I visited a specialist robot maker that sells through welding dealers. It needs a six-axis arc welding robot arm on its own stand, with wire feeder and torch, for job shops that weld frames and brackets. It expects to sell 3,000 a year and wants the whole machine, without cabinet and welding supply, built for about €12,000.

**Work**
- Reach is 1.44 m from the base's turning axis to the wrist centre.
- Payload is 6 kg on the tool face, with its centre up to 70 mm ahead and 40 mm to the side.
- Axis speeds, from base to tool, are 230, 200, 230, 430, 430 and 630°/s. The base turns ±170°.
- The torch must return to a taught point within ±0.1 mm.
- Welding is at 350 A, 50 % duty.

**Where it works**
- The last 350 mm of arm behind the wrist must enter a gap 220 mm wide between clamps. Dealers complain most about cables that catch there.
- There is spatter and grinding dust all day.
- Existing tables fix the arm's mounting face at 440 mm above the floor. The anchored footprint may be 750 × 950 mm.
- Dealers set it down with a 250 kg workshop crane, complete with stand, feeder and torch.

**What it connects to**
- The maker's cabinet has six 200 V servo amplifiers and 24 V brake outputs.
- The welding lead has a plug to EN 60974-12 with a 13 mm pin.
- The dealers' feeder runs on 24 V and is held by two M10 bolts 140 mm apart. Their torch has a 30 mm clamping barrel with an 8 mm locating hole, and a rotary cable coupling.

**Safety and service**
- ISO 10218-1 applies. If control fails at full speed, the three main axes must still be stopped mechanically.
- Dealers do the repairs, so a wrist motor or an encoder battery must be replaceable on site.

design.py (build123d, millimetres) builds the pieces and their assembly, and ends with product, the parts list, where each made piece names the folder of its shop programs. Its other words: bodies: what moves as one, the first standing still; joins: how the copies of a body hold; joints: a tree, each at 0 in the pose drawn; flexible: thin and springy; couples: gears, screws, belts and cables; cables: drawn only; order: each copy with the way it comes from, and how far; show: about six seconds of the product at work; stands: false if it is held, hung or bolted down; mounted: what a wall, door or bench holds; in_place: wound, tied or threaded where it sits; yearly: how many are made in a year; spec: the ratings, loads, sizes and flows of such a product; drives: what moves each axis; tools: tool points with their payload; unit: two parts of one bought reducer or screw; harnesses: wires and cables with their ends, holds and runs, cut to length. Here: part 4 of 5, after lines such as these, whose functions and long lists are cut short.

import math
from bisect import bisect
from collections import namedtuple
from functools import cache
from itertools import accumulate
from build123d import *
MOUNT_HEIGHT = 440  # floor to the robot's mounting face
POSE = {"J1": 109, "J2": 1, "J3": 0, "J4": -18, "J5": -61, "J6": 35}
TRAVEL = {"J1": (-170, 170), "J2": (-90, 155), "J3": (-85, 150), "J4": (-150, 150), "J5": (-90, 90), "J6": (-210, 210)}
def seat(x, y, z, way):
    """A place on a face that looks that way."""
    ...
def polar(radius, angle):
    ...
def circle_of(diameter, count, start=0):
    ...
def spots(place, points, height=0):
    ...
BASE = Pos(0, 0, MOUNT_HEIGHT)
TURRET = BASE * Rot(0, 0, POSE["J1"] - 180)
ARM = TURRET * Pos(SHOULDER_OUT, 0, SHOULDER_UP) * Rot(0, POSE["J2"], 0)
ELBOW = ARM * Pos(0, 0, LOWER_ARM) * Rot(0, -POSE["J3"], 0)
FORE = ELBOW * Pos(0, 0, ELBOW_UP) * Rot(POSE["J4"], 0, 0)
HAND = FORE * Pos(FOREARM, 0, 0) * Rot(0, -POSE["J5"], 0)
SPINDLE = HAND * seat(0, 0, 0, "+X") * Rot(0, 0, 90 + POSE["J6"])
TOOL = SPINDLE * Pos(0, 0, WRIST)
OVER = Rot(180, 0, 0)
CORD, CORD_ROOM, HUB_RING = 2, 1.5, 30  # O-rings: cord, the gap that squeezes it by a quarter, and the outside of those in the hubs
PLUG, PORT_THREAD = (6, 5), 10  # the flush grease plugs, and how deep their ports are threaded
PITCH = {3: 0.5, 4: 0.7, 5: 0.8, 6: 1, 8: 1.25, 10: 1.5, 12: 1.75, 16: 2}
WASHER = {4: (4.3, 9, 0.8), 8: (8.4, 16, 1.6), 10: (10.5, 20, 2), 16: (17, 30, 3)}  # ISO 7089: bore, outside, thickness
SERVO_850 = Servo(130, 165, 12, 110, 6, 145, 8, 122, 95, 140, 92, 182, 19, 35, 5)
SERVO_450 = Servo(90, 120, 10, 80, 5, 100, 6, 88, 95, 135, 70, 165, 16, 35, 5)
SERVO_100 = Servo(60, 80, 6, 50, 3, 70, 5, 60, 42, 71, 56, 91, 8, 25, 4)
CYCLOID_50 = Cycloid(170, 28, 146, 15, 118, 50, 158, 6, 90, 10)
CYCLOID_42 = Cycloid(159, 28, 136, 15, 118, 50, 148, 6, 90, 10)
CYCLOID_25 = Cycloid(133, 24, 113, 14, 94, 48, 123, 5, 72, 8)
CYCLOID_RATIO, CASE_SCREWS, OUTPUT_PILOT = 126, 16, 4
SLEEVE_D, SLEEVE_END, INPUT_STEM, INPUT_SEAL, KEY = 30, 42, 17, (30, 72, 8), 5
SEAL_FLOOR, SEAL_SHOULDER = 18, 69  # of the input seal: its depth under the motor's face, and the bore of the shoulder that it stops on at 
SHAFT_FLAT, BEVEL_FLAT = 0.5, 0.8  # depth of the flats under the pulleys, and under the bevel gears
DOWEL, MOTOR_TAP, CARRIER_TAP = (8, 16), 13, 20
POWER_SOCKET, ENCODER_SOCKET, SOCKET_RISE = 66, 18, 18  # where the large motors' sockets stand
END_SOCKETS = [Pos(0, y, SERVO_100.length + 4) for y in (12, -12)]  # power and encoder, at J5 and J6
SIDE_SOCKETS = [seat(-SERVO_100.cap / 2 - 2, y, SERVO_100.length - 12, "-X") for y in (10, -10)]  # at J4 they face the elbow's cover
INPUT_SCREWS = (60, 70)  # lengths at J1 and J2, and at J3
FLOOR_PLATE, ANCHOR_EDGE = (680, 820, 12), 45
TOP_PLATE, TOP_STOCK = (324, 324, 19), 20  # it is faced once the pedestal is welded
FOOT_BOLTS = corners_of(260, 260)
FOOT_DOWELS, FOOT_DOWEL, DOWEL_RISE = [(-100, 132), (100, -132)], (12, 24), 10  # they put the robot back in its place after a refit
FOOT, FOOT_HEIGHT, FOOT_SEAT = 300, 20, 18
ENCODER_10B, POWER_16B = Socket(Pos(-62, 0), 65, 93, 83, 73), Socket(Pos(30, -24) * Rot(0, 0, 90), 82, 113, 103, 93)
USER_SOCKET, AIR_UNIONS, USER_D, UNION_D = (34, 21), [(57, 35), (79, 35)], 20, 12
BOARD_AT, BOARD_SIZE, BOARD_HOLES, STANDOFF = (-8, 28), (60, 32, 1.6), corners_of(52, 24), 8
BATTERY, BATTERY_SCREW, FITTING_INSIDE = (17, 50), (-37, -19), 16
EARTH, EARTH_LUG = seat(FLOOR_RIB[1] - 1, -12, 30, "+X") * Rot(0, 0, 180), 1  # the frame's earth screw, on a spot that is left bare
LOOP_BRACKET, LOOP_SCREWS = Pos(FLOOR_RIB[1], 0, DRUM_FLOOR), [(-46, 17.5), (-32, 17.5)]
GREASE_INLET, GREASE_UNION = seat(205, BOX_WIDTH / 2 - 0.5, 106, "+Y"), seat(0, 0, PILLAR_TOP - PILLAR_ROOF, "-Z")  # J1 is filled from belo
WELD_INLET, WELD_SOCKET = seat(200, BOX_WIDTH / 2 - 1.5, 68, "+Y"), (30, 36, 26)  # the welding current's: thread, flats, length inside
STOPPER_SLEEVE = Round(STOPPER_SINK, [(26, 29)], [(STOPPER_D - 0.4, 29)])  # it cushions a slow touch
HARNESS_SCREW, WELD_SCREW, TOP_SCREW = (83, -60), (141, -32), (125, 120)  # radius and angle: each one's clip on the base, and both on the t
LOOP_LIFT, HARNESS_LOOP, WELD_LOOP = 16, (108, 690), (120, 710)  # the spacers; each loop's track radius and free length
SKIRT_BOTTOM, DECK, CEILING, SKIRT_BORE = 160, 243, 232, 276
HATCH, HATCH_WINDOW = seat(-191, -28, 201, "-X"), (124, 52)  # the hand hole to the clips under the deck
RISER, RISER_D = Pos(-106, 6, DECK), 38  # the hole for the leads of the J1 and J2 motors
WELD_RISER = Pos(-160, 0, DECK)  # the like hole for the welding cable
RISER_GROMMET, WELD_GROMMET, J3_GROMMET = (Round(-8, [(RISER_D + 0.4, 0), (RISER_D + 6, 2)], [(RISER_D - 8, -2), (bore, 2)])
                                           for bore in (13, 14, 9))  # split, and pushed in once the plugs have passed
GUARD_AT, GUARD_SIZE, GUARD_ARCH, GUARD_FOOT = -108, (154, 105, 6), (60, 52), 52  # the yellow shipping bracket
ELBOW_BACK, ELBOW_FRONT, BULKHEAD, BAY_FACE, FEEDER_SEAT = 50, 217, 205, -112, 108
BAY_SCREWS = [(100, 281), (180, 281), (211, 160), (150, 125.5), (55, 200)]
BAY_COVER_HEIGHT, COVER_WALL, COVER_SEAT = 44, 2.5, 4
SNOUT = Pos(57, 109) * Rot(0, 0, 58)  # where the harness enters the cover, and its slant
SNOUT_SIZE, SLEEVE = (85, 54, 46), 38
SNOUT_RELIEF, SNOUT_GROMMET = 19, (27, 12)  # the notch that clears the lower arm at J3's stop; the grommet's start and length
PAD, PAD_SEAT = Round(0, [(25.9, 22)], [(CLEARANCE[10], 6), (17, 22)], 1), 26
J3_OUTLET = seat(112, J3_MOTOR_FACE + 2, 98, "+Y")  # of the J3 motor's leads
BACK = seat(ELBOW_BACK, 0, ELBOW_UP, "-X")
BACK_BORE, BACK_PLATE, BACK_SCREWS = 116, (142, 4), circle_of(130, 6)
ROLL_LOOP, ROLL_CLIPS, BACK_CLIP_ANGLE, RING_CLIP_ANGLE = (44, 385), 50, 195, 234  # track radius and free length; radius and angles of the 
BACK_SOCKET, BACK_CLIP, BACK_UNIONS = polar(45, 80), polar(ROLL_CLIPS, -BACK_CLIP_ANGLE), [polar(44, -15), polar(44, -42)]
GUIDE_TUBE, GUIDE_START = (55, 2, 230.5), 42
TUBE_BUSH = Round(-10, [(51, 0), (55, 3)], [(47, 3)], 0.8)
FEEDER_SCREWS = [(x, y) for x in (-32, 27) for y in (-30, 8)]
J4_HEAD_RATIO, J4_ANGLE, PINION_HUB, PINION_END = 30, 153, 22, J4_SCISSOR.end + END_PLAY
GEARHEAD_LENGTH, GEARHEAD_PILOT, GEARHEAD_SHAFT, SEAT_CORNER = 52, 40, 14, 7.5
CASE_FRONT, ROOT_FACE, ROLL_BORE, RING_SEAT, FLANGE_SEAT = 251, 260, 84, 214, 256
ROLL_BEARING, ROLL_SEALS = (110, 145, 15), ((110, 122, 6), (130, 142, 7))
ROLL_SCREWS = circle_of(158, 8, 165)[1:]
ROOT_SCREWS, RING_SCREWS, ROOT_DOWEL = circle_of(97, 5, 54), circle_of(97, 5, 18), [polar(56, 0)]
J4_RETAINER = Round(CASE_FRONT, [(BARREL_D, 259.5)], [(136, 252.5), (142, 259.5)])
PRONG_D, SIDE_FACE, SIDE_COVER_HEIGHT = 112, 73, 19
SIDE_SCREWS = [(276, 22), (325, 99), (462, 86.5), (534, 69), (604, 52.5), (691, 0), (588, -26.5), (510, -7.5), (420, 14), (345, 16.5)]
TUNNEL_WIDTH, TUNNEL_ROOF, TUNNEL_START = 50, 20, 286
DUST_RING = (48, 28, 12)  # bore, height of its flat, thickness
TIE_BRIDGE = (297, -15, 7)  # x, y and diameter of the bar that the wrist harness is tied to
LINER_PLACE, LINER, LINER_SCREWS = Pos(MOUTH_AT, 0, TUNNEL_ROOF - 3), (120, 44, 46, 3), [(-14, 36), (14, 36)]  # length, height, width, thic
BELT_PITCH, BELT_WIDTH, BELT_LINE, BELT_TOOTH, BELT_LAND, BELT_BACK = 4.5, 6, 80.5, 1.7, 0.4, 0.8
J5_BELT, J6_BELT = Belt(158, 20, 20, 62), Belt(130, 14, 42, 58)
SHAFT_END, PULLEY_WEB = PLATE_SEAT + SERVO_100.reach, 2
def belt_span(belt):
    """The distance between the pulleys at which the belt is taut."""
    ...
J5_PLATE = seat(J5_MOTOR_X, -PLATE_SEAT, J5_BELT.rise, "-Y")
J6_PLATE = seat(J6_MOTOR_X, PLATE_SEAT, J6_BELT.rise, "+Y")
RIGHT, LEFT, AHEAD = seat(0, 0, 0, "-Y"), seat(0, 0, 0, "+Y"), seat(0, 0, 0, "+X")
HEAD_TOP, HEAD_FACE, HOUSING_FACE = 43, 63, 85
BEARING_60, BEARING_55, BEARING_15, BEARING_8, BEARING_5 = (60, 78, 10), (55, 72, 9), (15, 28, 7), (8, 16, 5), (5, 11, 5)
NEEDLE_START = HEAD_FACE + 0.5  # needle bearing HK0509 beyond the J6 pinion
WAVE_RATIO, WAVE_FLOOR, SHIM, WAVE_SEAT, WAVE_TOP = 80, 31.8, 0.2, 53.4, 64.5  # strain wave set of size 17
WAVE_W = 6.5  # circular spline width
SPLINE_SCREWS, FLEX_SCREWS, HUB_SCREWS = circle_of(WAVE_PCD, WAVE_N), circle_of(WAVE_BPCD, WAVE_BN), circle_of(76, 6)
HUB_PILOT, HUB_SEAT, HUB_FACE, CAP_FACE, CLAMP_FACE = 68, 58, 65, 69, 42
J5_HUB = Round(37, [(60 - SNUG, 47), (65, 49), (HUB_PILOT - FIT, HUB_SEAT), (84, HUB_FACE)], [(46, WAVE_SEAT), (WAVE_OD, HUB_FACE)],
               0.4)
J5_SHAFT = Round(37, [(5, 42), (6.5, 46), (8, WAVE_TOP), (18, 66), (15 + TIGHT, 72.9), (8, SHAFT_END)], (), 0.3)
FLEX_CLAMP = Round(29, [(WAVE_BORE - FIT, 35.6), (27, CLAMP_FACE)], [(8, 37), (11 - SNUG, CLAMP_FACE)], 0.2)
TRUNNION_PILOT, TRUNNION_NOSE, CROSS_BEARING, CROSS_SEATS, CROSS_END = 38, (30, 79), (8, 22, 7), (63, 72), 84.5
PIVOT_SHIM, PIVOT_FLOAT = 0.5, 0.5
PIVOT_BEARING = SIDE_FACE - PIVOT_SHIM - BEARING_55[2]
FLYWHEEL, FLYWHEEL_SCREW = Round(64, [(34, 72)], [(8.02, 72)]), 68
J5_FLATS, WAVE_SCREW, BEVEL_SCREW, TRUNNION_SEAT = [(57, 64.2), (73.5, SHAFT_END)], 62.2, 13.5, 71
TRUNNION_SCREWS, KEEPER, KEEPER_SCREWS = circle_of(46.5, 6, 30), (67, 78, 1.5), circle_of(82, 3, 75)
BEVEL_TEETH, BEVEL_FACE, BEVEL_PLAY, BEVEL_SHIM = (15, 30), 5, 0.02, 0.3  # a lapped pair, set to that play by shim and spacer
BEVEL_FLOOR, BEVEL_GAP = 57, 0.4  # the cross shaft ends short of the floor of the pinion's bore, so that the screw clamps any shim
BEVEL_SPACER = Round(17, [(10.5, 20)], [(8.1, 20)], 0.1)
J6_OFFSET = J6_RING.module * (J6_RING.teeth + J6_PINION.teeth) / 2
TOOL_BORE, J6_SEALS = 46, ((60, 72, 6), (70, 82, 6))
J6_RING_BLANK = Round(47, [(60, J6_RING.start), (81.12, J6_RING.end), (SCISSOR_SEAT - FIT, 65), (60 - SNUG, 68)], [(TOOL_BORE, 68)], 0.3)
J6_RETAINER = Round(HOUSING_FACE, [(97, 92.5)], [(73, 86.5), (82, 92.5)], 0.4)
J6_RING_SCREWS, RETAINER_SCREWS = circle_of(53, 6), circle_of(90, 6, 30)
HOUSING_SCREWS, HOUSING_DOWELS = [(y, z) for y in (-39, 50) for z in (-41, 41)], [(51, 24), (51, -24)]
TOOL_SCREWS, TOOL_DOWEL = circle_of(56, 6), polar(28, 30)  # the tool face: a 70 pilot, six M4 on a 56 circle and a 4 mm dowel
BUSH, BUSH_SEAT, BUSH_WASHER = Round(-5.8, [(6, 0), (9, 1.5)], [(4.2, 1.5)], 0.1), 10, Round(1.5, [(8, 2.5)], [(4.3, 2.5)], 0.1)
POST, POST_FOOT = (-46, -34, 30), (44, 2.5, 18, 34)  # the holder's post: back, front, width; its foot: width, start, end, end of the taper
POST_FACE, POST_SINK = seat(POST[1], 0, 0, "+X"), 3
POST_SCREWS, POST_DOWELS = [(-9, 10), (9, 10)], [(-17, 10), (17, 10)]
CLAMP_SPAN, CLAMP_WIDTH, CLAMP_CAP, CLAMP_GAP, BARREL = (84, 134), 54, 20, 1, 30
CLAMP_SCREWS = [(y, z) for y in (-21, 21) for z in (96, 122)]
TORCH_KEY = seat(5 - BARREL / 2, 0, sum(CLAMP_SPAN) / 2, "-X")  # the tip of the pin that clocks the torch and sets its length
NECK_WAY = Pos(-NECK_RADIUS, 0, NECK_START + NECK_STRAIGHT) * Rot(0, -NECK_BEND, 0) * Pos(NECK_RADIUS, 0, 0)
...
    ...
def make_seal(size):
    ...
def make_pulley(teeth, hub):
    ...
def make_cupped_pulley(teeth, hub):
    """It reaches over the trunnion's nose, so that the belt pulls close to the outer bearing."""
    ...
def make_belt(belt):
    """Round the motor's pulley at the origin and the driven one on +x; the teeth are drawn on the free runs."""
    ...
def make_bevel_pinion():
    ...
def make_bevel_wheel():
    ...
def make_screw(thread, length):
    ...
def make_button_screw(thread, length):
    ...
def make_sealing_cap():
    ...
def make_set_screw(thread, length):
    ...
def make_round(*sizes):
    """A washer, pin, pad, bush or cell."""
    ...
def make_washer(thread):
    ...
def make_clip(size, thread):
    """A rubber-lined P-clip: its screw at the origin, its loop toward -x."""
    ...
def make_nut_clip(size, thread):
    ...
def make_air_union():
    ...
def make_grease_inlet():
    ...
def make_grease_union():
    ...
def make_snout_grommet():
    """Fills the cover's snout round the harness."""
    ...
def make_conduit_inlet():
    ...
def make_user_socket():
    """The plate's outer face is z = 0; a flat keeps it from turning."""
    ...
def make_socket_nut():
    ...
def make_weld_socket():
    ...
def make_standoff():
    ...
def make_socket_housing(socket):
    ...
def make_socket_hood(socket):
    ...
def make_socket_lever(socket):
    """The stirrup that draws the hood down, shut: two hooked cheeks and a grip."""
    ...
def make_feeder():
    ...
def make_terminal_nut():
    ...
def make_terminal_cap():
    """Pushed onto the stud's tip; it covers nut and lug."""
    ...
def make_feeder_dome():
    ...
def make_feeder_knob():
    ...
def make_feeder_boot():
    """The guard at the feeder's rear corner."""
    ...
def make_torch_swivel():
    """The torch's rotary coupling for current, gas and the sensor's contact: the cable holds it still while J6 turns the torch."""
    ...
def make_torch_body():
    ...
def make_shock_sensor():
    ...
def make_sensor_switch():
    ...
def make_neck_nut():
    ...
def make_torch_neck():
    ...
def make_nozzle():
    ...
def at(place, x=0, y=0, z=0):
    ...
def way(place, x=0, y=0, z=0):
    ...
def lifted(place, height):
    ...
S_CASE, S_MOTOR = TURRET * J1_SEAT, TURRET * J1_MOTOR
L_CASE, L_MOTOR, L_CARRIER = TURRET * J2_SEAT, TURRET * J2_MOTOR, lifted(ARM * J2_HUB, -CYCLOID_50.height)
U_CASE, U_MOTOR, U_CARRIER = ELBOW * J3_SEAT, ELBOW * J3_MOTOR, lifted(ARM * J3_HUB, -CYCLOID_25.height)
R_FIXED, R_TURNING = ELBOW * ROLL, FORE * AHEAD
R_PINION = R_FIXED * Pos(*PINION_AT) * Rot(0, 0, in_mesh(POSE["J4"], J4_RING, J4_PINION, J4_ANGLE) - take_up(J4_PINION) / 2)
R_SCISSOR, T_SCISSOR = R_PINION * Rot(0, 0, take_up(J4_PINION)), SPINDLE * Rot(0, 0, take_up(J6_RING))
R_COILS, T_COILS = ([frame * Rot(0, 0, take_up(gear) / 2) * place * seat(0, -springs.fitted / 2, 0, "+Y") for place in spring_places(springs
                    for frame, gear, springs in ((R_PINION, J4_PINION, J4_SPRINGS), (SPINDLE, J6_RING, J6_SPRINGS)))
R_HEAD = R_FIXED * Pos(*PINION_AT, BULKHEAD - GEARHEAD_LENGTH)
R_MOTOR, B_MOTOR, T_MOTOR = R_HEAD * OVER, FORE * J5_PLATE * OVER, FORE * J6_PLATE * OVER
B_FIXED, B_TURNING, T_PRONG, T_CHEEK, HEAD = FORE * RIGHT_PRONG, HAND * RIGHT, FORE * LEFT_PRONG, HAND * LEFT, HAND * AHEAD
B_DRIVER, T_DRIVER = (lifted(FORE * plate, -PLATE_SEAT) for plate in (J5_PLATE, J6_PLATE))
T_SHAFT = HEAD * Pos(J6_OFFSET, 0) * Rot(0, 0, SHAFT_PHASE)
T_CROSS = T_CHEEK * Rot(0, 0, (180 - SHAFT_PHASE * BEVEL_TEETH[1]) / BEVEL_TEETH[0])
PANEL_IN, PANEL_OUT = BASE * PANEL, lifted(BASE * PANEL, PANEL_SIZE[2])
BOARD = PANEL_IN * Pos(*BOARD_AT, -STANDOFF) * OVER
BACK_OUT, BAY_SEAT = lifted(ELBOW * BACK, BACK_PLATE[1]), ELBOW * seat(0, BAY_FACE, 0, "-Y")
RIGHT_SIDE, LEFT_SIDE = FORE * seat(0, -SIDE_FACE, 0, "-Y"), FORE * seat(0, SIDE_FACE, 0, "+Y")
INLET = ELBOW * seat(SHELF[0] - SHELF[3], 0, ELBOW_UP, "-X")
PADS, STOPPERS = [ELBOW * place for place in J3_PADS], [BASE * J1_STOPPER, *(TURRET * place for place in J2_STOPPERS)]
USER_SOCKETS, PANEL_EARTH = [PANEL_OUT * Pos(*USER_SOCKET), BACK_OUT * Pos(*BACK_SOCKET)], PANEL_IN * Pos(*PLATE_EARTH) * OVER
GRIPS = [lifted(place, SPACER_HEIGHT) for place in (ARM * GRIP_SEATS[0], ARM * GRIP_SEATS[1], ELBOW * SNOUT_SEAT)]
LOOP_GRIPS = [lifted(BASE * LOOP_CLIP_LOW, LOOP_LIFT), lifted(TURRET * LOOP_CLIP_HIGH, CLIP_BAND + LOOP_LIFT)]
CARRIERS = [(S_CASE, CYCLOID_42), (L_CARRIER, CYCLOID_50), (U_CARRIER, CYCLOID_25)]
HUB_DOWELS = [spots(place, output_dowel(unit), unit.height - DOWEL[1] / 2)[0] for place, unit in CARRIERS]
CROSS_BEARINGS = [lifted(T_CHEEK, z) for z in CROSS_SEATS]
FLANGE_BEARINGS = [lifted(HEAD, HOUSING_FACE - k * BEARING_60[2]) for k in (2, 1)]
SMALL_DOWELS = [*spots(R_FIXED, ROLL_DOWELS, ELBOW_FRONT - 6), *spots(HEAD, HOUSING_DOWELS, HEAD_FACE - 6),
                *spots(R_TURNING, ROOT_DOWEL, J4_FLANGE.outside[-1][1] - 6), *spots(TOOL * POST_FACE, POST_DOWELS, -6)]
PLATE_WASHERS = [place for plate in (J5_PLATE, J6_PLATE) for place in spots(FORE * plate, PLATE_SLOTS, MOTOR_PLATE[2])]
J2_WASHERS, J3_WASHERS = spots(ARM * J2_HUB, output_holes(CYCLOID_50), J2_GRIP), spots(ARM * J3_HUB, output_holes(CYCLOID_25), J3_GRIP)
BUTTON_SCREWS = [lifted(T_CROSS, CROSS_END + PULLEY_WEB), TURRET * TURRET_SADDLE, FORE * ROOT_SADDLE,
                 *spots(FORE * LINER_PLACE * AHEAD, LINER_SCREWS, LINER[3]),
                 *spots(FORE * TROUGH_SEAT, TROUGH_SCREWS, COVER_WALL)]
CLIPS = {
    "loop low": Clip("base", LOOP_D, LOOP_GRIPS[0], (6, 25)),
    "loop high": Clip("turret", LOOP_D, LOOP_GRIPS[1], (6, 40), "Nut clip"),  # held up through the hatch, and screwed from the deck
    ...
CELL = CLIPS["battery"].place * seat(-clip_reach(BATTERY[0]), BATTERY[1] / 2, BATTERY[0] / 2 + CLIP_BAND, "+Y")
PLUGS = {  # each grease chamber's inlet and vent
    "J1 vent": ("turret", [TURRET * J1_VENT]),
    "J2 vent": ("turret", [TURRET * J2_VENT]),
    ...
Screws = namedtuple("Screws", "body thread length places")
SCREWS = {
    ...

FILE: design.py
    "J4 ring": Screws("forearm", 5, 25, spots(R_TURNING, RING_SCREWS, FLANGE_SEAT)),
    "J4 case": Screws("elbow", 5, 50, spots(R_FIXED, ROLL_SCREWS, J4_RETAINER.outside[0][1])),
    "root": Screws("forearm", 6, 60, [place * OVER for place in spots(R_TURNING, ROOT_SCREWS, RING_SEAT)]),
    "back": Screws("elbow", 4, 10, spots(BACK_OUT, BACK_SCREWS)),
    "bay": Screws("elbow", 4, 10, spots(BAY_SEAT, BAY_SCREWS, COVER_SEAT)),
    "shelf": Screws("elbow", 6, 20, spots(ELBOW, FEEDER_SCREWS, FEEDER_FLOOR)),
    "feeder": Screws("elbow", 10, 30, [place * OVER for place in spots(ELBOW, FEEDER_BOLTS, FEEDER_SEAT - 2)]),
    "J5 motor": Screws("forearm", 5, 12, spots(B_MOTOR, motor_holes(SERVO_100), SERVO_100.flange)),
    "J6 motor": Screws("forearm", 5, 12, spots(T_MOTOR, motor_holes(SERVO_100), SERVO_100.flange)),
    "J5 plate": Screws("forearm", 4, 16, [lifted(place, 0.8) for place in PLATE_WASHERS[:2]]),
    "J6 plate": Screws("forearm", 4, 16, [lifted(place, 0.8) for place in PLATE_WASHERS[2:]]),
    "J5 driver": Screws("J5 rotor", 4, 8, [lifted(B_DRIVER, SHAFT_END + PULLEY_WEB)]),
    "J6 driver": Screws("J6 rotor", 4, 8, [lifted(T_DRIVER, SHAFT_END + PULLEY_WEB)]),
    "J5 driven": Screws("J5 input", 4, 8, [lifted(B_FIXED, SHAFT_END + PULLEY_WEB)]),
    "flexspline": Screws("wrist", 3, 16, spots(B_TURNING, FLEX_SCREWS, CLAMP_FACE)),
    "spline": Screws("forearm", 3, 12, spots(B_FIXED, SPLINE_SCREWS, WAVE_SEAT + WAVE_W)),
    "J5 hub": Screws("forearm", 4, 20, spots(B_FIXED, HUB_SCREWS, CAP_FACE)),
    "keeper": Screws("forearm", 3, 6, spots(T_PRONG, KEEPER_SCREWS, SIDE_FACE + KEEPER[2])),
    "trunnion": Screws("wrist", 3, 16, spots(T_CHEEK, TRUNNION_SCREWS, TRUNNION_SEAT)),
    "bevel": Screws("J6 cross shaft", 3, 6, [lifted(T_CROSS, BEVEL_FLOOR - 1) * OVER]),
    "J6 ring": Screws("flange", 3, 30, [place * OVER for place in spots(SPINDLE, J6_RING_SCREWS, J6_RING_BLANK.start)]),
    "J6 retainer": Screws("wrist", 3, 12, spots(HEAD, RETAINER_SCREWS, J6_RETAINER.outside[0][1])),
    "J6 housing": Screws("wrist", 5, 25, spots(HEAD, HOUSING_SCREWS, HOUSING_FACE - 6)),
    "right cover": Screws("forearm", 4, 10, spots(RIGHT_SIDE, SIDE_SCREWS, COVER_SEAT)),
    "left cover": Screws("forearm", 4, 10, spots(LEFT_SIDE, [(x, -z) for x, z in SIDE_SCREWS], COVER_SEAT)),
    "post": Screws("flange", 6, 20, [place * OVER for place in spots(TOOL * seat(POST[0], 0, 0, "+X"), POST_SCREWS, POST_SINK)]),
    "tool": Screws("flange", 4, 20, spots(TOOL, TOOL_SCREWS, BUSH_SEAT + BUSH_WASHER.outside[0][1])),
    "clamp": Screws("flange", 5, 30, spots(TOOL * seat(CLAMP_CAP, 0, 0, "+X"), CLAMP_SCREWS)),
    **{name: Screws(clip.body, *clip.screw, [lifted(clip.place, CLIP_BAND)])
       for name, clip in CLIPS.items() if clip.kind == "Clip" and name != "weld loop high"},
    **{name: Screws("turret", *CLIPS[name].screw, [TURRET * place]) for name, place in zip(("loop high", "ceiling"), DECK_SEATS)},
}


def copies(piece, places):
    return [place * piece for place in places]


def screws(thread, length):
    return copies(make_screw(thread, length), [place for s in SCREWS.values() if (s.thread, s.length) == (thread, length) for place in s.places])


def clips(size):
    chosen = [clip for clip in CLIPS.values() if (clip.kind, clip.size) == ("Clip", size)]
    return copies(make_clip(size, chosen[0].screw[0]), [clip.place for clip in chosen])


if __name__ == "__main__":
    assembly = Compound(children=[
        make_floor_plate(),  # Floor plate-1
        Pos(0, 0, FLOOR_PLATE[2]) * make_column(),  # Column-1
        Pos(0, 0, MOUNT_HEIGHT - TOP_PLATE[2]) * make_top_plate(),  # Top plate-1
        BASE * make_base(),  # Base-1
        *copies(make_stopper(), STOPPERS),  # Stopper
        BASE * LOOP_BRACKET * make_loop_bracket(),  # Loop bracket-1
        PANEL_IN * make_connector_plate(),  # Connector plate-1
        BOARD * make_battery_board(),  # Battery board-1
        TURRET * make_turret(),  # Turret-1
        TURRET * Pos(GUARD_AT, 0, DECK) * make_shipping_bracket(),  # Shipping bracket-1
        TURRET * HATCH * make_hatch_cover(),  # Hatch cover-1
        lifted(TURRET, DECK) * make_tray_cover(),  # Tray cover-1
        TURRET * TRAY_SEAL * make_tray_seal(),  # Tray seal-1
        ARM * make_lower_arm(),  # Lower arm-1
        ELBOW * make_elbow_housing(),  # Elbow housing-1
        BAY_SEAT * make_elbow_cover(),  # Elbow cover-1
        ELBOW * BACK * make_back_plate(),  # Back plate-1
        lifted(R_FIXED, GUIDE_START) * make_guide_tube(),  # Guide tube-1
        ELBOW * SHELF_PLACE * make_feeder_bracket(),  # Feeder bracket-1
        R_FIXED * make_gear_case(),  # Gear case-1
        R_FIXED * make_j4_retainer(),  # J4 retainer-1
        R_TURNING * make_j4_flange(),  # J4 flange-1
        R_TURNING * make_j4_ring_gear(),  # J4 ring gear-1
        R_SCISSOR * make_j4_scissor_gear(),  # J4 scissor gear-1
        *copies(make_j4_gear_spring(), R_COILS),  # J4 gear spring
        R_PINION * make_j4_pinion(),  # J4 pinion-1
        FORE * make_forearm(),  # Forearm-1
        lifted(R_TURNING, TUNNEL_START + 2 - DUST_RING[2]) * make_dust_ring(),  # Dust ring-1
        FORE * LINER_PLACE * make_tunnel_liner(),  # Tunnel liner-1
        RIGHT_SIDE * make_right_cover(),  # Right cover-1
        LEFT_SIDE * make_left_cover(),  # Left cover-1
        FORE * make_cable_guard(),  # Cable guard-1
        *copies(make_motor_plate(), [FORE * J5_PLATE, FORE * J6_PLATE]),  # Motor plate
        T_DRIVER * make_flywheel(),  # Flywheel-1
        B_FIXED * make_j5_hub(),  # J5 hub-1
        B_FIXED * make_j5_cap(),  # J5 cap-1
        B_FIXED * make_j5_shaft(),  # J5 shaft-1
        B_TURNING * make_flexspline_clamp(),  # Flexspline clamp-1
        lifted(T_PRONG, SIDE_FACE) * make_bearing_keeper(),  # Bearing keeper-1
        lifted(T_PRONG, SIDE_FACE - PIVOT_SHIM) * make_pivot_shim(),  # Pivot shim-1
        HAND * make_wrist_body(),  # Wrist body-1
        T_CHEEK * make_trunnion(),  # Trunnion-1
        T_CHEEK * make_pivot_spacer(),  # Pivot spacer-1
        T_CROSS * make_cross_shaft(),  # Cross shaft-1
        T_SHAFT * make_j6_pinion_shaft(),  # J6 pinion shaft-1
        HEAD * make_j6_housing(),  # J6 housing-1
        HEAD * make_j6_retainer(),  # J6 retainer-1
        SPINDLE * make_j6_ring_gear(),  # J6 ring gear-1
        T_SCISSOR * make_j6_scissor_gear(),  # J6 scissor gear-1
        *copies(make_j6_gear_spring(), T_COILS),  # J6 gear spring
        T_SHAFT * make_bevel_spacer(),  # Bevel spacer-1
        HEAD * Pos(J6_OFFSET, 0) * make_bearing_nut(),  # Bearing nut-1
        SPINDLE * make_tool_flange(),  # Tool flange-1
        TOOL * make_insulator(),  # Insulator-1
        TOOL * make_torch_ring(),  # Torch ring-1
        TOOL * make_torch_holder(),  # Torch holder-1
        TOOL * make_clamp_cap(),  # Clamp cap-1
        L_MOTOR * make_motor_stator(SERVO_850),  # Servo 850 stator-1
        L_MOTOR * make_motor_brake(SERVO_850),  # Servo 850 brake-1
        L_MOTOR * make_motor_encoder(SERVO_850),  # Servo 850 encoder-1
        L_MOTOR * make_motor_rotor(SERVO_850),  # Servo 850 rotor-1
        *copies(make_motor_stator(SERVO_450), [S_MOTOR, U_MOTOR]),  # Servo 450 stator
        *copies(make_motor_brake(SERVO_450), [S_MOTOR, U_MOTOR]),  # Servo 450 brake
        *copies(make_motor_encoder(SERVO_450), [S_MOTOR, U_MOTOR]),  # Servo 450 encoder
        *copies(make_motor_rotor(SERVO_450), [S_MOTOR, U_MOTOR]),  # Servo 450 rotor
        *copies(make_motor_stator(SERVO_100), [R_MOTOR, B_MOTOR, T_MOTOR]),  # Servo 100 stator
        *copies(make_motor_brake(SERVO_100), [R_MOTOR, B_MOTOR, T_MOTOR]),  # Servo 100 brake
        *copies(make_motor_encoder(SERVO_100, END_SOCKETS), [B_MOTOR, T_MOTOR]),  # Servo 100 encoder
        R_MOTOR * make_motor_encoder(SERVO_100, SIDE_SOCKETS),  # Servo 100 side encoder-1
        *copies(make_motor_rotor(SERVO_100), [R_MOTOR, B_MOTOR, T_MOTOR]),  # Servo 100 rotor
        S_CASE * make_reducer_case(CYCLOID_42),  # Reducer 42 case-1
        S_CASE * make_reducer_carrier(CYCLOID_42),  # Reducer 42 carrier-1
        L_CASE * make_reducer_case(CYCLOID_50),  # Reducer 50 case-1
        L_CARRIER * make_reducer_carrier(CYCLOID_50),  # Reducer 50 carrier-1
        U_CASE * make_reducer_case(CYCLOID_25),  # Reducer 25 case-1
        U_CARRIER * make_reducer_carrier(CYCLOID_25),  # Reducer 25 carrier-1
        S_MOTOR * make_input_gear(SERVO_450, INPUT_SCREWS[0]),  # J1 input gear-1
        L_MOTOR * make_input_gear(SERVO_850, INPUT_SCREWS[0]),  # J2 input gear-1
        U_MOTOR * make_input_gear(SERVO_450, INPUT_SCREWS[1]),  # J3 input gear-1
        R_HEAD * make_gearhead_case(),  # Gearhead case-1

        R_HEAD * make_gearhead_input(),  # Gearhead wave generator-1
        lifted(R_PINION, BULKHEAD - GEARHEAD_LENGTH) * make_gearhead_output(),  # Gearhead output-1
        lifted(B_FIXED, WAVE_SEAT) * make_wave_circular_spline(),  # Circular spline-1
        lifted(B_TURNING, WAVE_SEAT) * make_wave_flexspline(),  # Flexspline-1
        lifted(B_TURNING, WAVE_FLOOR) * make_friction_shim(),  # Friction shim-1
        lifted(B_FIXED, WAVE_SEAT) * make_wave_wave_generator(),  # Wave generator-1
        lifted(T_CROSS, J6_OFFSET) * make_bevel_pinion(),  # Bevel pinion-1
        T_SHAFT * make_bevel_wheel(),  # Bevel wheel-1
        lifted(T_CROSS, CROSS_SEATS[0]) * make_round(-BEVEL_SHIM, [(12, 0)], [(6.1, 0)], 0.05),  # Bevel shim-1
        lifted(B_TURNING, FLEX_CLAMP.start + 2) * make_sealing_cap(),  # Sealing cap-1
        *copies(make_pulley(J5_BELT.driver, 18), [B_DRIVER, B_FIXED]),  # Pulley 20
        T_DRIVER * make_pulley(J6_BELT.driver, 10.5),  # Pulley 14-1
        T_CROSS * make_cupped_pulley(J6_BELT.driven, 12),  # Pulley 42-1
        *copies(make_button_screw(4, 8), BUTTON_SCREWS),  # Button screw
        lifted(B_DRIVER, BELT_LINE) * Rot(0, 0, -math.degrees(math.asin(J5_BELT.rise / belt_span(J5_BELT)))) * make_belt(J5_BELT),  # J5 belt-1
        lifted(T_DRIVER, BELT_LINE) * Rot(0, 0, math.degrees(math.asin(J6_BELT.rise / belt_span(J6_BELT)))) * make_belt(J6_BELT),  # J6 belt-1
        lifted(R_FIXED, CASE_FRONT - ROLL_BEARING[2]) * make_outer_ring(ROLL_BEARING),  # Bearing 110 outer-1
        lifted(R_FIXED, CASE_FRONT - ROLL_BEARING[2]) * make_inner_ring(ROLL_BEARING),  # Bearing 110 inner-1
        lifted(B_FIXED, J5_HUB.start) * make_outer_ring(BEARING_60),  # Bearing 60 outer-1
        lifted(B_FIXED, J5_HUB.start) * make_inner_ring(BEARING_60),  # Bearing 60 inner-1
        *copies(make_outer_ring(BEARING_60), FLANGE_BEARINGS),  # Bearing 60 angular outer
        *copies(make_inner_ring(BEARING_60), FLANGE_BEARINGS),  # Bearing 60 angular inner
        lifted(T_PRONG, PIVOT_BEARING) * make_outer_ring(BEARING_55),  # Bearing 55 outer-1
        lifted(T_PRONG, PIVOT_BEARING) * make_inner_ring(BEARING_55),  # Bearing 55 inner-1
        lifted(B_FIXED, SIDE_FACE - BEARING_15[2]) * make_outer_ring(BEARING_15),  # Bearing 15 outer-1
        lifted(B_FIXED, SIDE_FACE - BEARING_15[2]) * make_inner_ring(BEARING_15),  # Bearing 15 inner-1
        lifted(T_SHAFT, BEVEL_SPACER.outside[0][1]) * make_outer_ring(BEARING_8),  # Bearing 8 outer-1
        lifted(T_SHAFT, BEVEL_SPACER.outside[0][1]) * make_inner_ring(BEARING_8),  # Bearing 8 inner-1
        *copies(make_outer_ring(CROSS_BEARING), CROSS_BEARINGS),  # Bearing 608 outer
        *copies(make_inner_ring(CROSS_BEARING), CROSS_BEARINGS),  # Bearing 608 inner
        lifted(B_FIXED, J5_SHAFT.start) * make_outer_ring(BEARING_5),  # Bearing 5 outer-1
        lifted(B_FIXED, J5_SHAFT.start) * make_inner_ring(BEARING_5),  # Bearing 5 inner-1
        lifted(T_SHAFT, NEEDLE_START) * make_needle_cup(),  # Needle bearing cup-1
        lifted(T_SHAFT, NEEDLE_START) * make_needle_needles(),  # Needle bearing cage-1
        lifted(S_CASE, -CYCLOID_42.spigot - CORD_ROOM / 2) * make_o_ring(CYCLOID_42.pilot),  # O-ring 132-1
        lifted(L_CASE, -CYCLOID_50.spigot - CORD_ROOM / 2) * make_o_ring(CYCLOID_50.pilot),  # O-ring 142-1
        lifted(U_CASE, -CYCLOID_25.spigot - CORD_ROOM / 2) * make_o_ring(CYCLOID_25.pilot),  # O-ring 109-1
        *copies(make_o_ring(HUB_RING), [lifted(place, unit.height + CORD_ROOM / 2) for place, unit in CARRIERS]),  # O-ring 26
        *copies(make_set_screw(*PLUG), [place for _, places in PLUGS.values() for place in places]),  # Grease plug
        *copies(make_seal(INPUT_SEAL), [lifted(motor, INPUT_SEAL[2] - SEAL_FLOOR) * OVER for motor in (S_MOTOR, L_MOTOR, U_MOTOR)]),  # Seal 30
        lifted(R_FIXED, ELBOW_FRONT - 6.5) * make_seal(ROLL_SEALS[0]),  # Seal 110-1
        lifted(R_FIXED, J4_RETAINER.outside[0][1]) * OVER * make_seal(ROLL_SEALS[1]),  # Seal 130-1
        lifted(HEAD, J6_RING_BLANK.start) * make_seal(J6_SEALS[0]),  # Seal 60-1
        lifted(HEAD, J6_RETAINER.outside[0][1]) * OVER * make_seal(J6_SEALS[1]),  # Seal 70-1
        *copies(make_round(*PAD), PADS),  # Stop pad
        *copies(make_round(*STOPPER_SLEEVE), STOPPERS),  # Stopper sleeve
        BASE * GREASE_INLET * make_grease_inlet(),  # Grease inlet-1
        BASE * GREASE_UNION * make_grease_union(),  # Grease union-1
        TURRET * RISER * make_round(*RISER_GROMMET),  # Riser grommet-1
        BAY_SEAT * SNOUT * make_snout_grommet(),  # Snout grommet-1
        TURRET * WELD_RISER * make_round(*WELD_GROMMET),  # Weld grommet-1
        ELBOW * J3_OUTLET * make_round(*J3_GROMMET),  # J3 grommet-1
        PANEL_OUT * ENCODER_10B.place * make_socket_housing(ENCODER_10B),  # Socket housing-1
        PANEL_OUT * ENCODER_10B.place * make_socket_hood(ENCODER_10B),  # Socket hood-1
        PANEL_OUT * ENCODER_10B.place * make_socket_lever(ENCODER_10B),  # Socket lever-1
        PANEL_OUT * POWER_16B.place * make_socket_housing(POWER_16B),  # Power housing-1
        PANEL_OUT * POWER_16B.place * make_socket_hood(POWER_16B),  # Power hood-1
        PANEL_OUT * POWER_16B.place * make_socket_lever(POWER_16B),  # Power lever-1
        BASE * WELD_INLET * make_weld_socket(),  # Weld socket-1
        *copies(make_user_socket(), USER_SOCKETS),  # User socket
        *copies(make_socket_nut(), USER_SOCKETS),  # Socket nut
        *copies(make_air_union(), [*spots(PANEL_OUT, AIR_UNIONS), *spots(BACK_OUT, BACK_UNIONS)]),  # Air union
        lifted(R_FIXED, GUIDE_START + GUIDE_TUBE[2]) * make_round(*TUBE_BUSH),  # Tube bush-1
        *copies(make_standoff(), spots(BOARD, BOARD_HOLES, -STANDOFF)),  # Standoff
        CELL * OVER * make_round(0, [BATTERY]),  # Battery-1
        ELBOW * make_feeder(),  # Feeder-1
        lifted(ELBOW * WELD_STUD, WELD_LUG + WASHER[10][2]) * make_terminal_nut(),  # Terminal nut-1
        ELBOW * WELD_STUD * make_terminal_cap(),  # Terminal cap-1
        ELBOW * make_feeder_dome(),  # Feeder dome-1
        ELBOW * make_feeder_knob(),  # Feeder knob-1
        ELBOW * make_feeder_boot(),  # Feeder boot-1
        INLET * make_conduit_inlet(),  # Conduit inlet-1
        TOOL * make_torch_body(),  # Torch body-1
        TOOL * make_torch_swivel(),  # Torch swivel-1
        TOOL * make_shock_sensor(),  # Shock sensor-1
        TOOL * make_sensor_switch(),  # Sensor switch-1
        TOOL * make_neck_nut(),  # Neck nut-1
        TOOL * make_torch_neck(),  # Torch neck-1
        TOOL * NECK_WAY * make_nozzle(),  # Nozzle-1
        *clips(10),  # Clip 10
        *clips(13),  # Clip 13
        *clips(WELD_D),  # Clip 14
        *clips(BATTERY[0]),  # Clip 17
        *clips(BUNDLE_D),  # Clip 22
        *clips(LOOP_D),  # Clip 26
        CLIPS["ceiling"].place * make_nut_clip(BUNDLE_D, 6),  # Nut clip 22-1
        CLIPS["loop high"].place * make_nut_clip(LOOP_D, 6),  # Nut clip 26-1
        *copies(make_round(*CLIP_SPACER), GRIPS),  # Clip spacer
        *copies(make_round(*LOOP_SPACER), LOOP_GRIPS),  # Loop spacer
        *clips(SLEEVE),  # Clip 38
        *copies(make_round(0, [DOWEL]), [*HUB_DOWELS, TOOL * TORCH_KEY]),  # Dowel 8
        *copies(make_round(0, [FOOT_DOWEL], (), 1), spots(BASE, FOOT_DOWELS, DOWEL_RISE - FOOT_DOWEL[1])),  # Dowel 12
        *copies(make_round(0, [(4, 12)]), SMALL_DOWELS),  # Dowel 4
        TOOL * Pos(*TOOL_DOWEL, -6) * make_round(0, [(4, 18)]),  # Insulating dowel-1
        *copies(make_washer(4), PLATE_WASHERS),  # Washer M4
        *copies(make_washer(8), J3_WASHERS),  # Washer M8
        *copies(make_washer(10), [*spots(ELBOW, FEEDER_BOLTS, FEEDER_SEAT - WASHER[10][2]), lifted(ELBOW * WELD_STUD, WELD_LUG), *J2_WASHERS]),  # Washer M10
        *copies(make_washer(16), spots(BASE, FOOT_BOLTS, FOOT_SEAT)),  # Washer M16
        lifted(R_PINION, PINION_END) * make_round(0, [(25, 1.2)], [(5.3, 1.2)], 0.1),  # Pinion washer-1
        *copies(make_round(*BUSH), spots(TOOL, TOOL_SCREWS, BUSH_SEAT)),  # Insulating bush
        *copies(make_round(*BUSH_WASHER), spots(TOOL, TOOL_SCREWS, BUSH_SEAT)),  # Bush washer
        *copies(make_set_screw(3, 4), [B_FIXED * seat(7.5, 0, WAVE_SCREW, "+X"), T_SHAFT * seat(8 - BEVEL_FLAT, 0, BEVEL_SCREW, "+X"), B_FIXED * seat(0, -8, WAVE_SCREW, "-Y")]),  # Set screw M3
        T_DRIVER * seat(13.5, 0, FLYWHEEL_SCREW, "+X") * make_set_screw(4, 10),  # Set screw M4-1
        *screws(3, 6),  # Screw M3x6
        *screws(3, 12),  # Screw M3x12
        *screws(3, 16),  # Screw M3x16
        *screws(3, 30),  # Screw M3x30
        *screws(4, 6),  # Screw M4x6
        *screws(4, 8),  # Screw M4x8
        *screws(4, 10),  # Screw M4x10
        *screws(4, 12),  # Screw M4x12
        *screws(4, 16),  # Screw M4x16
        *screws(4, 20),  # Screw M4x20
        *screws(5, 10),  # Screw M5x10
        *screws(5, 12),  # Screw M5x12
        *screws(5, 25),  # Screw M5x25
        *screws(5, 30),  # Screw M5x30
        *screws(5, 35),  # Screw M5x35
        *screws(5, 50),  # Screw M5x50
        *screws(5, 60),  # Screw M5x60
        *screws(5, 70),  # Screw M5x70
        *screws(6, 6),  # Screw M6x6
        *screws(6, 8),  # Screw M6x8
        *screws(6, 10),  # Screw M6x10
        *screws(6, 20),  # Screw M6x20
        *screws(6, 25),  # Screw M6x25
        *screws(6, 40),  # Screw M6x40
        *screws(6, 60),  # Screw M6x60
        *screws(8, 16),  # Screw M8x16
        *screws(8, 25),  # Screw M8x25
        *screws(8, 40),  # Screw M8x40
        *screws(10, 20),  # Screw M10x20
        *screws(10, 30),  # Screw M10x30
        *screws(10, 35),  # Screw M10x35
        *screws(16, 40),  # Screw M16x40
    ])


# ================================================================ names, steps and wires for the product
def numbered(piece, *numbers):
    return [f"{piece}-{number}" for number in numbers]


def one_at_each(piece, places):
    return numbered(piece, *range(1, len(places) + 1))


def screw_names(key):
    size, count = SCREWS[key][1:3], 0
    for name, group in SCREWS.items():
        if name == key:
            return numbered("Screw M{}x{}".format(*size), *range(count + 1, count + len(group.places) + 1))
        count += len(group.places) * (group[1:3] == size)


def plug_names(key):
    keys = [name for name, (_, places) in PLUGS.items() for _ in places]
    return [f"Grease plug-{number}" for number, name in enumerate(keys, 1) if name == key]


def clip_name(key):
    kind, size = CLIPS[key].kind, CLIPS[key].size
    return f"{kind} {size}-{[name for name, clip in CLIPS.items() if (clip.kind, clip.size) == (kind, size)].index(key) + 1}"


def small_parts(body_name):
    return [*(name for key, group in SCREWS.items() if group.body == body_name for name in screw_names(key)),
            *(name for key, (on, _) in PLUGS.items() if on == body_name for name in plug_names(key)),
            *(clip_name(key) for key, clip in CLIPS.items() if clip.body == body_name)]


MOTORS = {"J1": (450, 1), "J2": (850, 1), "J3": (450, 2), "J4": (100, 1), "J5": (100, 2), "J6": (100, 3)}
SMALL_ENCODERS = {"J4": "Servo 100 side encoder-1", "J5": "Servo 100 encoder-1", "J6": "Servo 100 encoder-2"}


def motor_part(joint, part):
    if part == "encoder" and joint in SMALL_ENCODERS:
        return SMALL_ENCODERS[joint]
    return "Servo {0} {2}-{1}".format(*MOTORS[joint], part)


def motor_case(joint):
    return [motor_part(joint, part) for part in ("stator", "brake", "encoder")]


def motor(joint):
    return {"put": [*motor_case(joint), motor_part(joint, "rotor")]}


def bearing(name, number=1):
    return [f"Bearing {name} outer-{number}", f"Bearing {name} inner-{number}"]


def first(*names):
    return {"put": list(names)}


def put(names, place, travel):
    """A step that comes along the place's z, from above if the travel is positive."""
    return {"put": [names] if isinstance(names, str) else names, "from": way(place, z=math.copysign(1, travel)), "travel": abs(travel)}


def drive(key):
    return put(screw_names(key), SCREWS[key].places[0], SCREWS[key].length + 4)


def plug_up(key):
    return put(plug_names(key), PLUGS[key][1][0], 10)


def clip_on(key, travel=60):
    return [put(clip_name(key), CLIPS[key].place, travel), drive(key)]


def through_hatch(name, *moves):
    """A piece that is brought in under the turret's deck; the moves lead from its place to the outside."""
    return {"put": [name], "path": [way(TURRET, *move) for move in moves]}


def group(name, *steps):
    return {"group": name, "steps": list(steps)}


def hinge(name, on, moves, place, sense=1):
    joint = {"name": name, "type": "hinge", "on": on, "moves": moves, "at": at(place), "axis": way(place, z=sense)}
    return joint | {"range": [limit - POSE[name] for limit in TRAVEL[name]]} if name in TRAVEL else joint


def made(material, finish, *names):
    return {name: {"folder": name.lower().replace(" ", "_"), "material": material, "finish": finish} for name in names}


def bought(title, material, finish, grams, threads=()):
    return {"bought": title, "material": material, "finish": finish, "grams": grams} | ({"threads": list(threads)} if threads else {})


def threads(places, diameter, depth, male=False, pitch=None):
    return [{"male": male, "d": diameter, "pitch": pitch or PITCH[diameter], "from": at(place), "to": at(place, z=-depth)} for place in places]


def servo(watts, size, torque, peak, constant, rpm, grams, caps=("encoder",)):
    title = (f"AC servo motor 200 V {watts} W, {torque} N m, {peak} at peak, wound for {constant} N m/A, up to {rpm} rpm for short moves, "
             f"frame {size.frame}, with 24 V spring brake and absolute encoder")
    shaft_end = threads([Pos(0, 0, -size.reach) * OVER], size.tap, MOTOR_TAP)
    return {f"Servo {watts} stator": bought(title, "steel", BLACK, grams[0]),
            f"Servo {watts} rotor": bought(title, "steel", "bright steel", grams[1], shaft_end),
            f"Servo {watts} brake": bought(title, "steel", BLACK, grams[2]),
            **{f"Servo {watts} {cap}": bought(title, "aluminium", BLACK, grams[3]) for cap in caps}}


def cycloid(size, unit, torque, grams, joint):
    title = f"cycloidal reducer size {size}, {CYCLOID_RATIO} to 1, {torque} N m and 2.5 times that in starting, with main bearings, output seal and input gear"
    return {f"Reducer {size} case": bought(title, "alloy steel", BLUE, grams[0]),
            f"Reducer {size} carrier": bought(title, "alloy steel", BLUE, grams[1],
                                              threads(spots(Pos(), output_holes(unit), unit.height), unit.out_screw, CARRIER_TAP)),
            f"{joint} input gear": bought(title, "alloy steel", "bright steel", 180)}


def rings(name, title, grams):
    return {f"Bearing {name} {ring}": bought(title, "bearing steel", "ground steel", round(grams * share, 1))
            for ring, share in (("outer", 0.65), ("inner", 0.35))}


def plug(on, by, place, leaves=None, **more):
    """A harness end that comes off along the place's z; an angled plug's cable leaves another way."""
    return {"on": on, "by": by, "at": at(place), "out": way(place, z=1), "row": way(place, x=1),
            **more} | ({"exit": way(place, *leaves)} if leaves else {})


def loose_end(body_name, by, place, **more):
    return {"body": body_name, "by": by, "at": at(place), "out": way(place, z=1), "row": way(place, x=1), **more}


def clipped(*keys, after=None):
    """Holds that are closed round the laid harness, as their clips are fitted."""
    return {key: {"by": clip_name(key), "at": at(CLIPS[key].place, -clip_reach(CLIPS[key].size), 0, CLIPS[key].size / 2 + CLIP_BAND),
                  "along": way(CLIPS[key].place, y=1), "after": after or clip_name(key)} for key in keys}


def grommet(name, place):
    return {"by": name, "at": at(place), "along": way(place, z=1), "after": name}


def station(frame, point, along, **more):
    return {"at": at(frame, *point), "along": way(frame, *along), **more}


def via(frame, *points):
    return [at(frame, *point) for point in points]


def rolling_loop(frame, radius, length, start, end, turn):
    """Free length and way of a U that rolls round the frame's z, between two clips; the second stands so many degrees ahead of the first."""
    low, high = ((frame.inverse() * Pos(*clipped(key)[key]["at"])).position for key in (start, end))
    angle, bend = math.degrees(math.atan2(low.Y, low.X)), (high.Z - low.Z) / 2
    back = math.degrees((length - math.pi * bend) / (2 * radius)) - turn / 2
    legs = [[(sweep * k / (int(sweep / 45) + 1) - back, z) for k in range(1, int(sweep / 45) + 1)] for sweep, z in ((back, low.Z), (back + turn, high.Z))]
    arch = [(-back - math.degrees(out / radius), low.Z + bend - down) for down, out in circle_of(2 * bend, 8)[:5]]
    return [start, length, *via(frame, *((*polar(radius, angle + more), z) for more, z in (*legs[0][::-1], *arch, *legs[1]))), end]


def big_plugs(joint, place, size):
    power, encoder = (place * seat(0, y, z, "+Y") for y, z in ((size.body / 2 + SOCKET_RISE, POWER_SOCKET),
                                                                (size.cap / 2 + SOCKET_RISE - 2, size.length - ENCODER_SOCKET)))
    return {f"{joint} power": plug(motor_part(joint, "stator"), "M23 6", power, (0, -1, 0), keyed="axis label"),
            f"{joint} encoder": plug(motor_part(joint, "encoder"), "M12 8", encoder, (0, 1, 0), keyed="axis label")}


def small_plugs(joint, place, sockets=END_SOCKETS):
    return {f"{joint} {use}": plug(motor_part(joint, "encoder"), kind, place * socket, keyed="axis label")
            for use, kind, socket in zip(("power", "encoder"), ("Micro-Fit 2x3", "JST PHD 2x4"), sockets)}


PHASES = {850: ("1.5 mm2", 9), 450: ("0.75 mm2", 5.5), 100: ("AWG22", 0.9)}  # wire and rated amps of each motor
USER_WIRES = [*((f"FEED{pole}", "1.25 mm2", colour, 1.9) for pole, colour in zip("++--", ("red", "red", "blue", "blue"))),
              ("GAS+", "0.75 mm2", "brown", 0.4), ("GAS-", "0.75 mm2", "black", 0.4)]
USER_PAIRS = [("FEED A", "FEED 0V", "FEED B", "FEED 5V", "FEED FG"), ("ARC SENSE", "ARC RETURN", "SHOCK 1", "SHOCK 2", "SENSE FG")]
SCREENED = {"kind": "2x2x0.14 screened twisted robot cable", "d": 3.8}


def power_wires(joint, starts, end=None, end_before=0):
    """Three phases, earth and the brake's pair; end_before: the pins that are taken at the far end."""
    size, amps = PHASES[MOTORS[joint][0]]
    leads = [("U", size, "red", amps), ("V", size, "white", amps), ("W", size, "blue", amps), ("PE", size, "green-yellow", 0),
             ("BRAKE+", "AWG22", "orange", 0.5), ("BRAKE-", "AWG22", "black", 0.5)]
    return [["PE" if net == "PE" else f"{joint} {net}", start, f"{end or joint + ' power'}.{end_before + pin}", f"{wire} flex {colour}", load]
            for pin, (start, (net, wire, colour, load)) in enumerate(zip(starts, leads), 1)]


def pins(end, before, count):
    return [f"{end}.{before + pin}" for pin in range(1, count + 1)]


def inlet_pins(k):
    """Where the leads of motor k start: the phases of J1 to J3 on 40 A contacts, those of the wrist and all brakes on 10 A contacts."""
    return [*pins("2BC 40 A" if k < 3 else "2BC 10 A", 3 * (k % 3), 3), "PE splice.1", *pins("2BC 10 A", 9 + 2 * k, 2)]


ENCODER_CORES = [("DATA+", "blue", 0.02), ("DATA-", "white", 0.02), ("5V", "red", 0.2), ("0V", "black", 0.2), ("FG", "screen", 0)]
ENCODER_PINS = len(ENCODER_CORES) + 2  # with the battery's pair


def battery_wires(joint, start, before, end=None, end_before=0):
    return [[net, f"{start}.{before + pin}", f"{end or joint + ' encoder'}.{end_before + len(ENCODER_CORES) + pin}", f"AWG26 flex {colour}", 0.001]
            for pin, net, colour in ((1, "BAT", "violet"), (2, "GND", "grey"))]


def encoder_cable(joint, start, before, end=None, end_before=0):
    """Two twisted pairs. The screen's drain wire has a pin of its own in each plug, from the encoder's case to the controller's frame ground."""
    cores = [[f"{joint} {net}", str(before + pin), str(end_before + pin), colour, amps] for pin, (net, colour, amps) in enumerate(ENCODER_CORES, 1)]
    return SCREENED | {"from": start, "to": end or f"{joint} encoder", "cores": cores}


def user_wires(start, end):
    return [[net, f"{start}.{pin}", f"{end}.{pin}", f"{size} flex {colour}", amps] for pin, (net, size, colour, amps) in enumerate(USER_WIRES, 1)]


def user_cables(start, end):
    """The feeder's encoder, and the arc voltage with the shock sensor: twisted pairs, whose screens have pins of their own."""
    return [SCREENED | {"from": start, "to": end, "cores": [[net, str(pin), str(pin), colour, 0.1 * (colour != "screen")] for pin, (net, (_, colour, _))
                                                            in enumerate(zip(nets, ENCODER_CORES), len(USER_WIRES) + len(nets) * k + 1)]}
            for k, nets in enumerate(USER_PAIRS)]


def onward(joint, use):
    """J5 and J6 go on through the plugs of the wrist harness."""
    return {"J5": (f"wrist {use}", 0), "J6": (f"wrist {use}", 6 if use == "power" else ENCODER_PINS)}.get(joint, ())


PANEL_BACK, BACK_IN, JACKET = lifted(PANEL_OUT, -FITTING_INSIDE), lifted(BACK_OUT, -FITTING_INSIDE), f"grey sleeve {SLEEVE - 2}"
POWER_INSERT, TOP_ANGLE = PANEL_BACK * POWER_16B.place * OVER, TOP_SCREW[1] + POSE["J1"] - 180
WRIST_PLUGS = {"power": ("Micro-Fit 2x6", (146, -97, 190)), "encoder": ("Micro-Fit 2x7", (160, -97, 170))}  # kind, and place in the elbow's bay

# Each harness is built and tested on the bench with all its plugs on. This one is fed in through the base's window, and led on through the
# turret's hatch; its plugs pass every hole. Clips and split grommets are then closed round it.
MAIN_HARNESS = {
    "name": "Main", "after": "@loop",
    "ends": {
        **{name: plug("Connector plate-1", kind, place, drawn=part, amps=amps, keyed="size and coding pins") for name, kind, place, part, amps in (
            ("1BC", "heavy-duty 42", PANEL_BACK * ENCODER_10B.place * OVER, "Socket housing-1", 10),
            ("2BC 40 A", "heavy-duty 9", POWER_INSERT * Pos(0, -13), "Power housing-1", 40),
            ("2BC 10 A", "heavy-duty 24", POWER_INSERT * Pos(0, 13), "Power housing-1", 10))},
        **{name: plug("Power housing-1", "ferrule", POWER_INSERT * Pos(0, y)) for name, y in (("frame PE", -34), ("motor PE", 34))},
        "PE splice": station(BASE, (150, 72, 42), (-1, 0, 0), by="splice"),
        "earth": plug(screw_names("earth")[0], "ring M6", BASE * EARTH * RIGHT * Rot(0, 0, 90)),
        "plate earth": plug(screw_names("plate earth")[0], "ring M4", PANEL_EARTH * Rot(0, 0, -90) * RIGHT * Rot(0, 0, 90)),
        "user in": plug("Connector plate-1", "M17 17", PANEL_BACK * Pos(*USER_SOCKET) * OVER, drawn="User socket-1"),
        "user out": plug("Back plate-1", "M17 17", BACK_IN * Pos(*BACK_SOCKET) * OVER, drawn="User socket-2"),
        **{f"air {number}": plug(f"Air union-{number}", "fitting", place * OVER)
           for number, place in enumerate([*spots(PANEL_BACK, AIR_UNIONS), *spots(BACK_IN, BACK_UNIONS)], 1)},
        "backup": {"board": "Battery board-1", "ref": "J3"},
        **big_plugs("J1", S_MOTOR, SERVO_450), **big_plugs("J2", L_MOTOR, SERVO_850), **big_plugs("J3", U_MOTOR, SERVO_450),
        **small_plugs("J4", R_MOTOR, SIDE_SOCKETS),
        **{f"wrist {use}": loose_end("elbow", kind, ELBOW * seat(*point, "-Y"), mates=f"Wrist.{use}") for use, (kind, point) in WRIST_PLUGS.items()},
    },
    "holds": {
        **clipped("loop low", after="@loop"),
        **clipped("loop high", "ceiling", "deck", "tray", "arm low", "grip low", "grip high", "arm high", "snout"),
        "grommet": grommet("Snout grommet-1", BAY_SEAT * SNOUT * seat(SNOUT_GROMMET[0] + SNOUT_GROMMET[1] / 2, 0, SLEEVE / 2 + CLIP_BAND, "+X")),
        "hole": grommet("Riser grommet-1", TURRET * RISER),
        "outlet": grommet("J3 grommet-1", ELBOW * J3_OUTLET),
        "insert": station(BASE, (165, 34, 38), (-3, -1, 0)),
        "box": station(BASE, (118, -32, 66), (-1, -1, 0)),
        "riser": station(TURRET, (-86, 58, 197), (-3, -4, 0)),
        "shoulder": station(TURRET, (-40, 105, 345), (0, 0, 1)),
        "bay": station(ELBOW, (104, -128, 185), (3, 1, 4)),
        "service": station(ELBOW, (118, -8, 138), (-1, 3, 0)),
        "J3": station(ELBOW, (106, 100, 52), (0, 1, -3)),
    },

    "runs": [
        ["2BC 40 A", 85, "insert"], ["2BC 10 A", 85, "insert"], ["frame PE", 95, *via(BASE, (214, 6, 38)), "insert"], ["motor PE", 98, "PE splice", 48, "insert"],
        ["plate earth", 115, "insert"], ["insert", 100, *via(BASE, (138, 8, 56)), "box"],
        *([end, length, "box"] for end, length in (("1BC", 165), ("user in", 175), ("air 1", 195), ("air 2", 200), ("backup", 165))),
        ["earth", 120, *via(BASE, (200, -14, 68), (165, -18, 74)), "box"],
        {"via": ["box", 92, "loop low"], "cover": "ties"},
        {"via": rolling_loop(BASE, *HARNESS_LOOP, "loop low", "loop high", TOP_ANGLE - HARNESS_SCREW[1]), "cover": "grey spiral"},
        {"via": ["loop high", 47, "riser"], "cover": "ties"},
        {"via": ["riser", 150, *via(TURRET, (-118, 10, 196), (-144, -32, 212)), "ceiling", 125, *via(TURRET, (-138, -104, 224), (-105, -120, 228)), "tray"],
         "cover": "grey sleeve"},
        {"via": ["riser", 88, *via(TURRET, (-102, 20, 208)), "hole", 115, *via(TURRET, (-98, 22, 274), (-82, 52, 262)), "deck", 120,
                 *via(TURRET, (-42, 104, 275)), "shoulder"], "cover": "sleeve"},
        *({"via": ["shoulder", length, end], "cover": "sleeve"}
          for end, length in (("J1 power", 55), ("J1 encoder", 70), ("J2 power", 160), ("J2 encoder", 180))),
        {"via": ["tray", 490, *via(TURRET, (25, -140, 265), (110, -160, 320), (142, -165, 412), (118, -158, 493)), "arm low"], "cover": JACKET},
        {"via": ["arm low", CLIP_STEP, "grip low", 335, "grip high", CLIP_STEP, "arm high"], "cover": "grey sleeve"},
        {"via": ["arm high", 322, *via(ARM, (-42, -165, 540), (6, -178, 612), (42, -160, 690)), "grommet"], "cover": JACKET},
        {"via": ["grommet", 17, "snout"], "cover": "grey sleeve"},
        ["snout", 40, "bay"],
        ["bay", 65, "J4 power"], ["bay", 165, "J4 encoder"], ["bay", 55, "wrist power"], ["bay", 70, "wrist encoder"],
        {"via": ["bay", 150, *via(ELBOW, (118, -92, 186), (122, -50, 148)), "service"], "cover": "ties"},
        ["service", 64, "user out"], ["service", 145, *via(ELBOW, (90, 58, 170)), "air 3"], ["service", 175, *via(ELBOW, (96, 66, 200)), "air 4"],
        {"via": ["bay", 205, *via(ELBOW, (104, -88, 184), (100, -42, 142), (108, -10, 104)), "outlet", 95, "J3", 65, "J3 power"], "cover": "sleeve"},
        {"via": ["J3", 105, "J3 encoder"], "cover": "sleeve"},
    ],
    # The earth leads start at the two PE terminals of the insert's frame, whose contacts make first and break last.
    "wires": [*(["PE", f"{start}.1", f"{end}.1", "2.5 mm2 flex green-yellow", 0]
                for start, end in (("frame PE", "earth"), ("motor PE", "PE splice"), ("PE splice", "plate earth"))),
              *user_wires("user in", "user out"),
              *(wire for k, joint in enumerate(MOTORS) for wire in (*power_wires(joint, inlet_pins(k), *onward(joint, "power")),
                                                                    *battery_wires(joint, "backup", 2 * k, *onward(joint, "encoder"))))],
    "cables": [*(encoder_cable(joint, "1BC", len(ENCODER_CORES) * k, *onward(joint, "encoder")) for k, joint in enumerate(MOTORS)),
               *user_cables("user in", "user out"),
               *({"kind": "PU hose 6x4", "d": 6, "from": f"air {k}", "to": f"air {k + 2}"} for k in (1, 2))],
}

SHAFT_TRACK = ROLL_BORE / 2 - 5.2
WRIST_HARNESS = {
    "name": "Wrist", "after": screw_names("root")[0],
    "ends": {**{use: loose_end("elbow", kind, ELBOW * seat(*point, "+Y"), mates=f"Main.wrist {use}") for use, (kind, point) in WRIST_PLUGS.items()},
             **small_plugs("J5", B_MOTOR), **small_plugs("J6", T_MOTOR)},
    "holds": {
        "plugs": station(ELBOW, (116, -58, 176), (-3, 2, -2)),
        **clipped("wrist", after="@back"), **clipped("ring"),
        "root": station(R_TURNING * Rot(0, 0, 62), (SHAFT_TRACK, 0, 266), (0, 3, 4), by="glue", on="Forearm-1"),
        "bridge": station(FORE, (TIE_BRIDGE[0], TIE_BRIDGE[1] + 10, 64), (0, 0, 1), tie="Forearm-1"),
        "J5": station(FORE, (300, 28, 86), (1, 3, 0)),
        "J6": station(FORE, (378, -22, 62), (0, -1, 0)),
    },
    "runs": [
        ["power", 55, "plugs"], ["encoder", 65, "plugs"],
        # Beyond the ring's clip it lies against the bore that it turns with, where a bead of silicone keeps it clear of the guide tube.
        {"via": ["plugs", 108, *via(ELBOW, (96, -42, 160), (74, -29, 156), (59, -30, 172)),
                 *rolling_loop(R_FIXED, *ROLL_LOOP, "wrist", "ring", RING_CLIP_ANGLE + POSE["J4"] - BACK_CLIP_ANGLE), 142,
                 *via(R_TURNING, *((*polar(SHAFT_TRACK, angle), z) for angle, z in ((285, 207), (335, 220), (20, 239)))), "root", 58,
                 *via(FORE, (286, 4, 40)), "bridge"], "cover": "grey braid"},
        ["bridge", 48, "J5", 75, "J5 power"], ["J5", 75, "J5 encoder"],
        {"via": ["J5", 150, *via(FORE, (330, 56, 86), (376, 36, 74)), "J6"], "cover": "ties"},
        ["J6", 75, "J6 power"], ["J6", 80, "J6 encoder"],
    ],
    "wires": [wire for k, joint in enumerate(("J5", "J6"))
              for wire in (*power_wires(joint, pins("power", 6 * k, 6)), *battery_wires(joint, "encoder", ENCODER_PINS * k + len(ENCODER_CORES)))],
    "cables": [encoder_cable(joint, "encoder", ENCODER_PINS * k) for k, joint in enumerate(("J5", "J6"))],
}
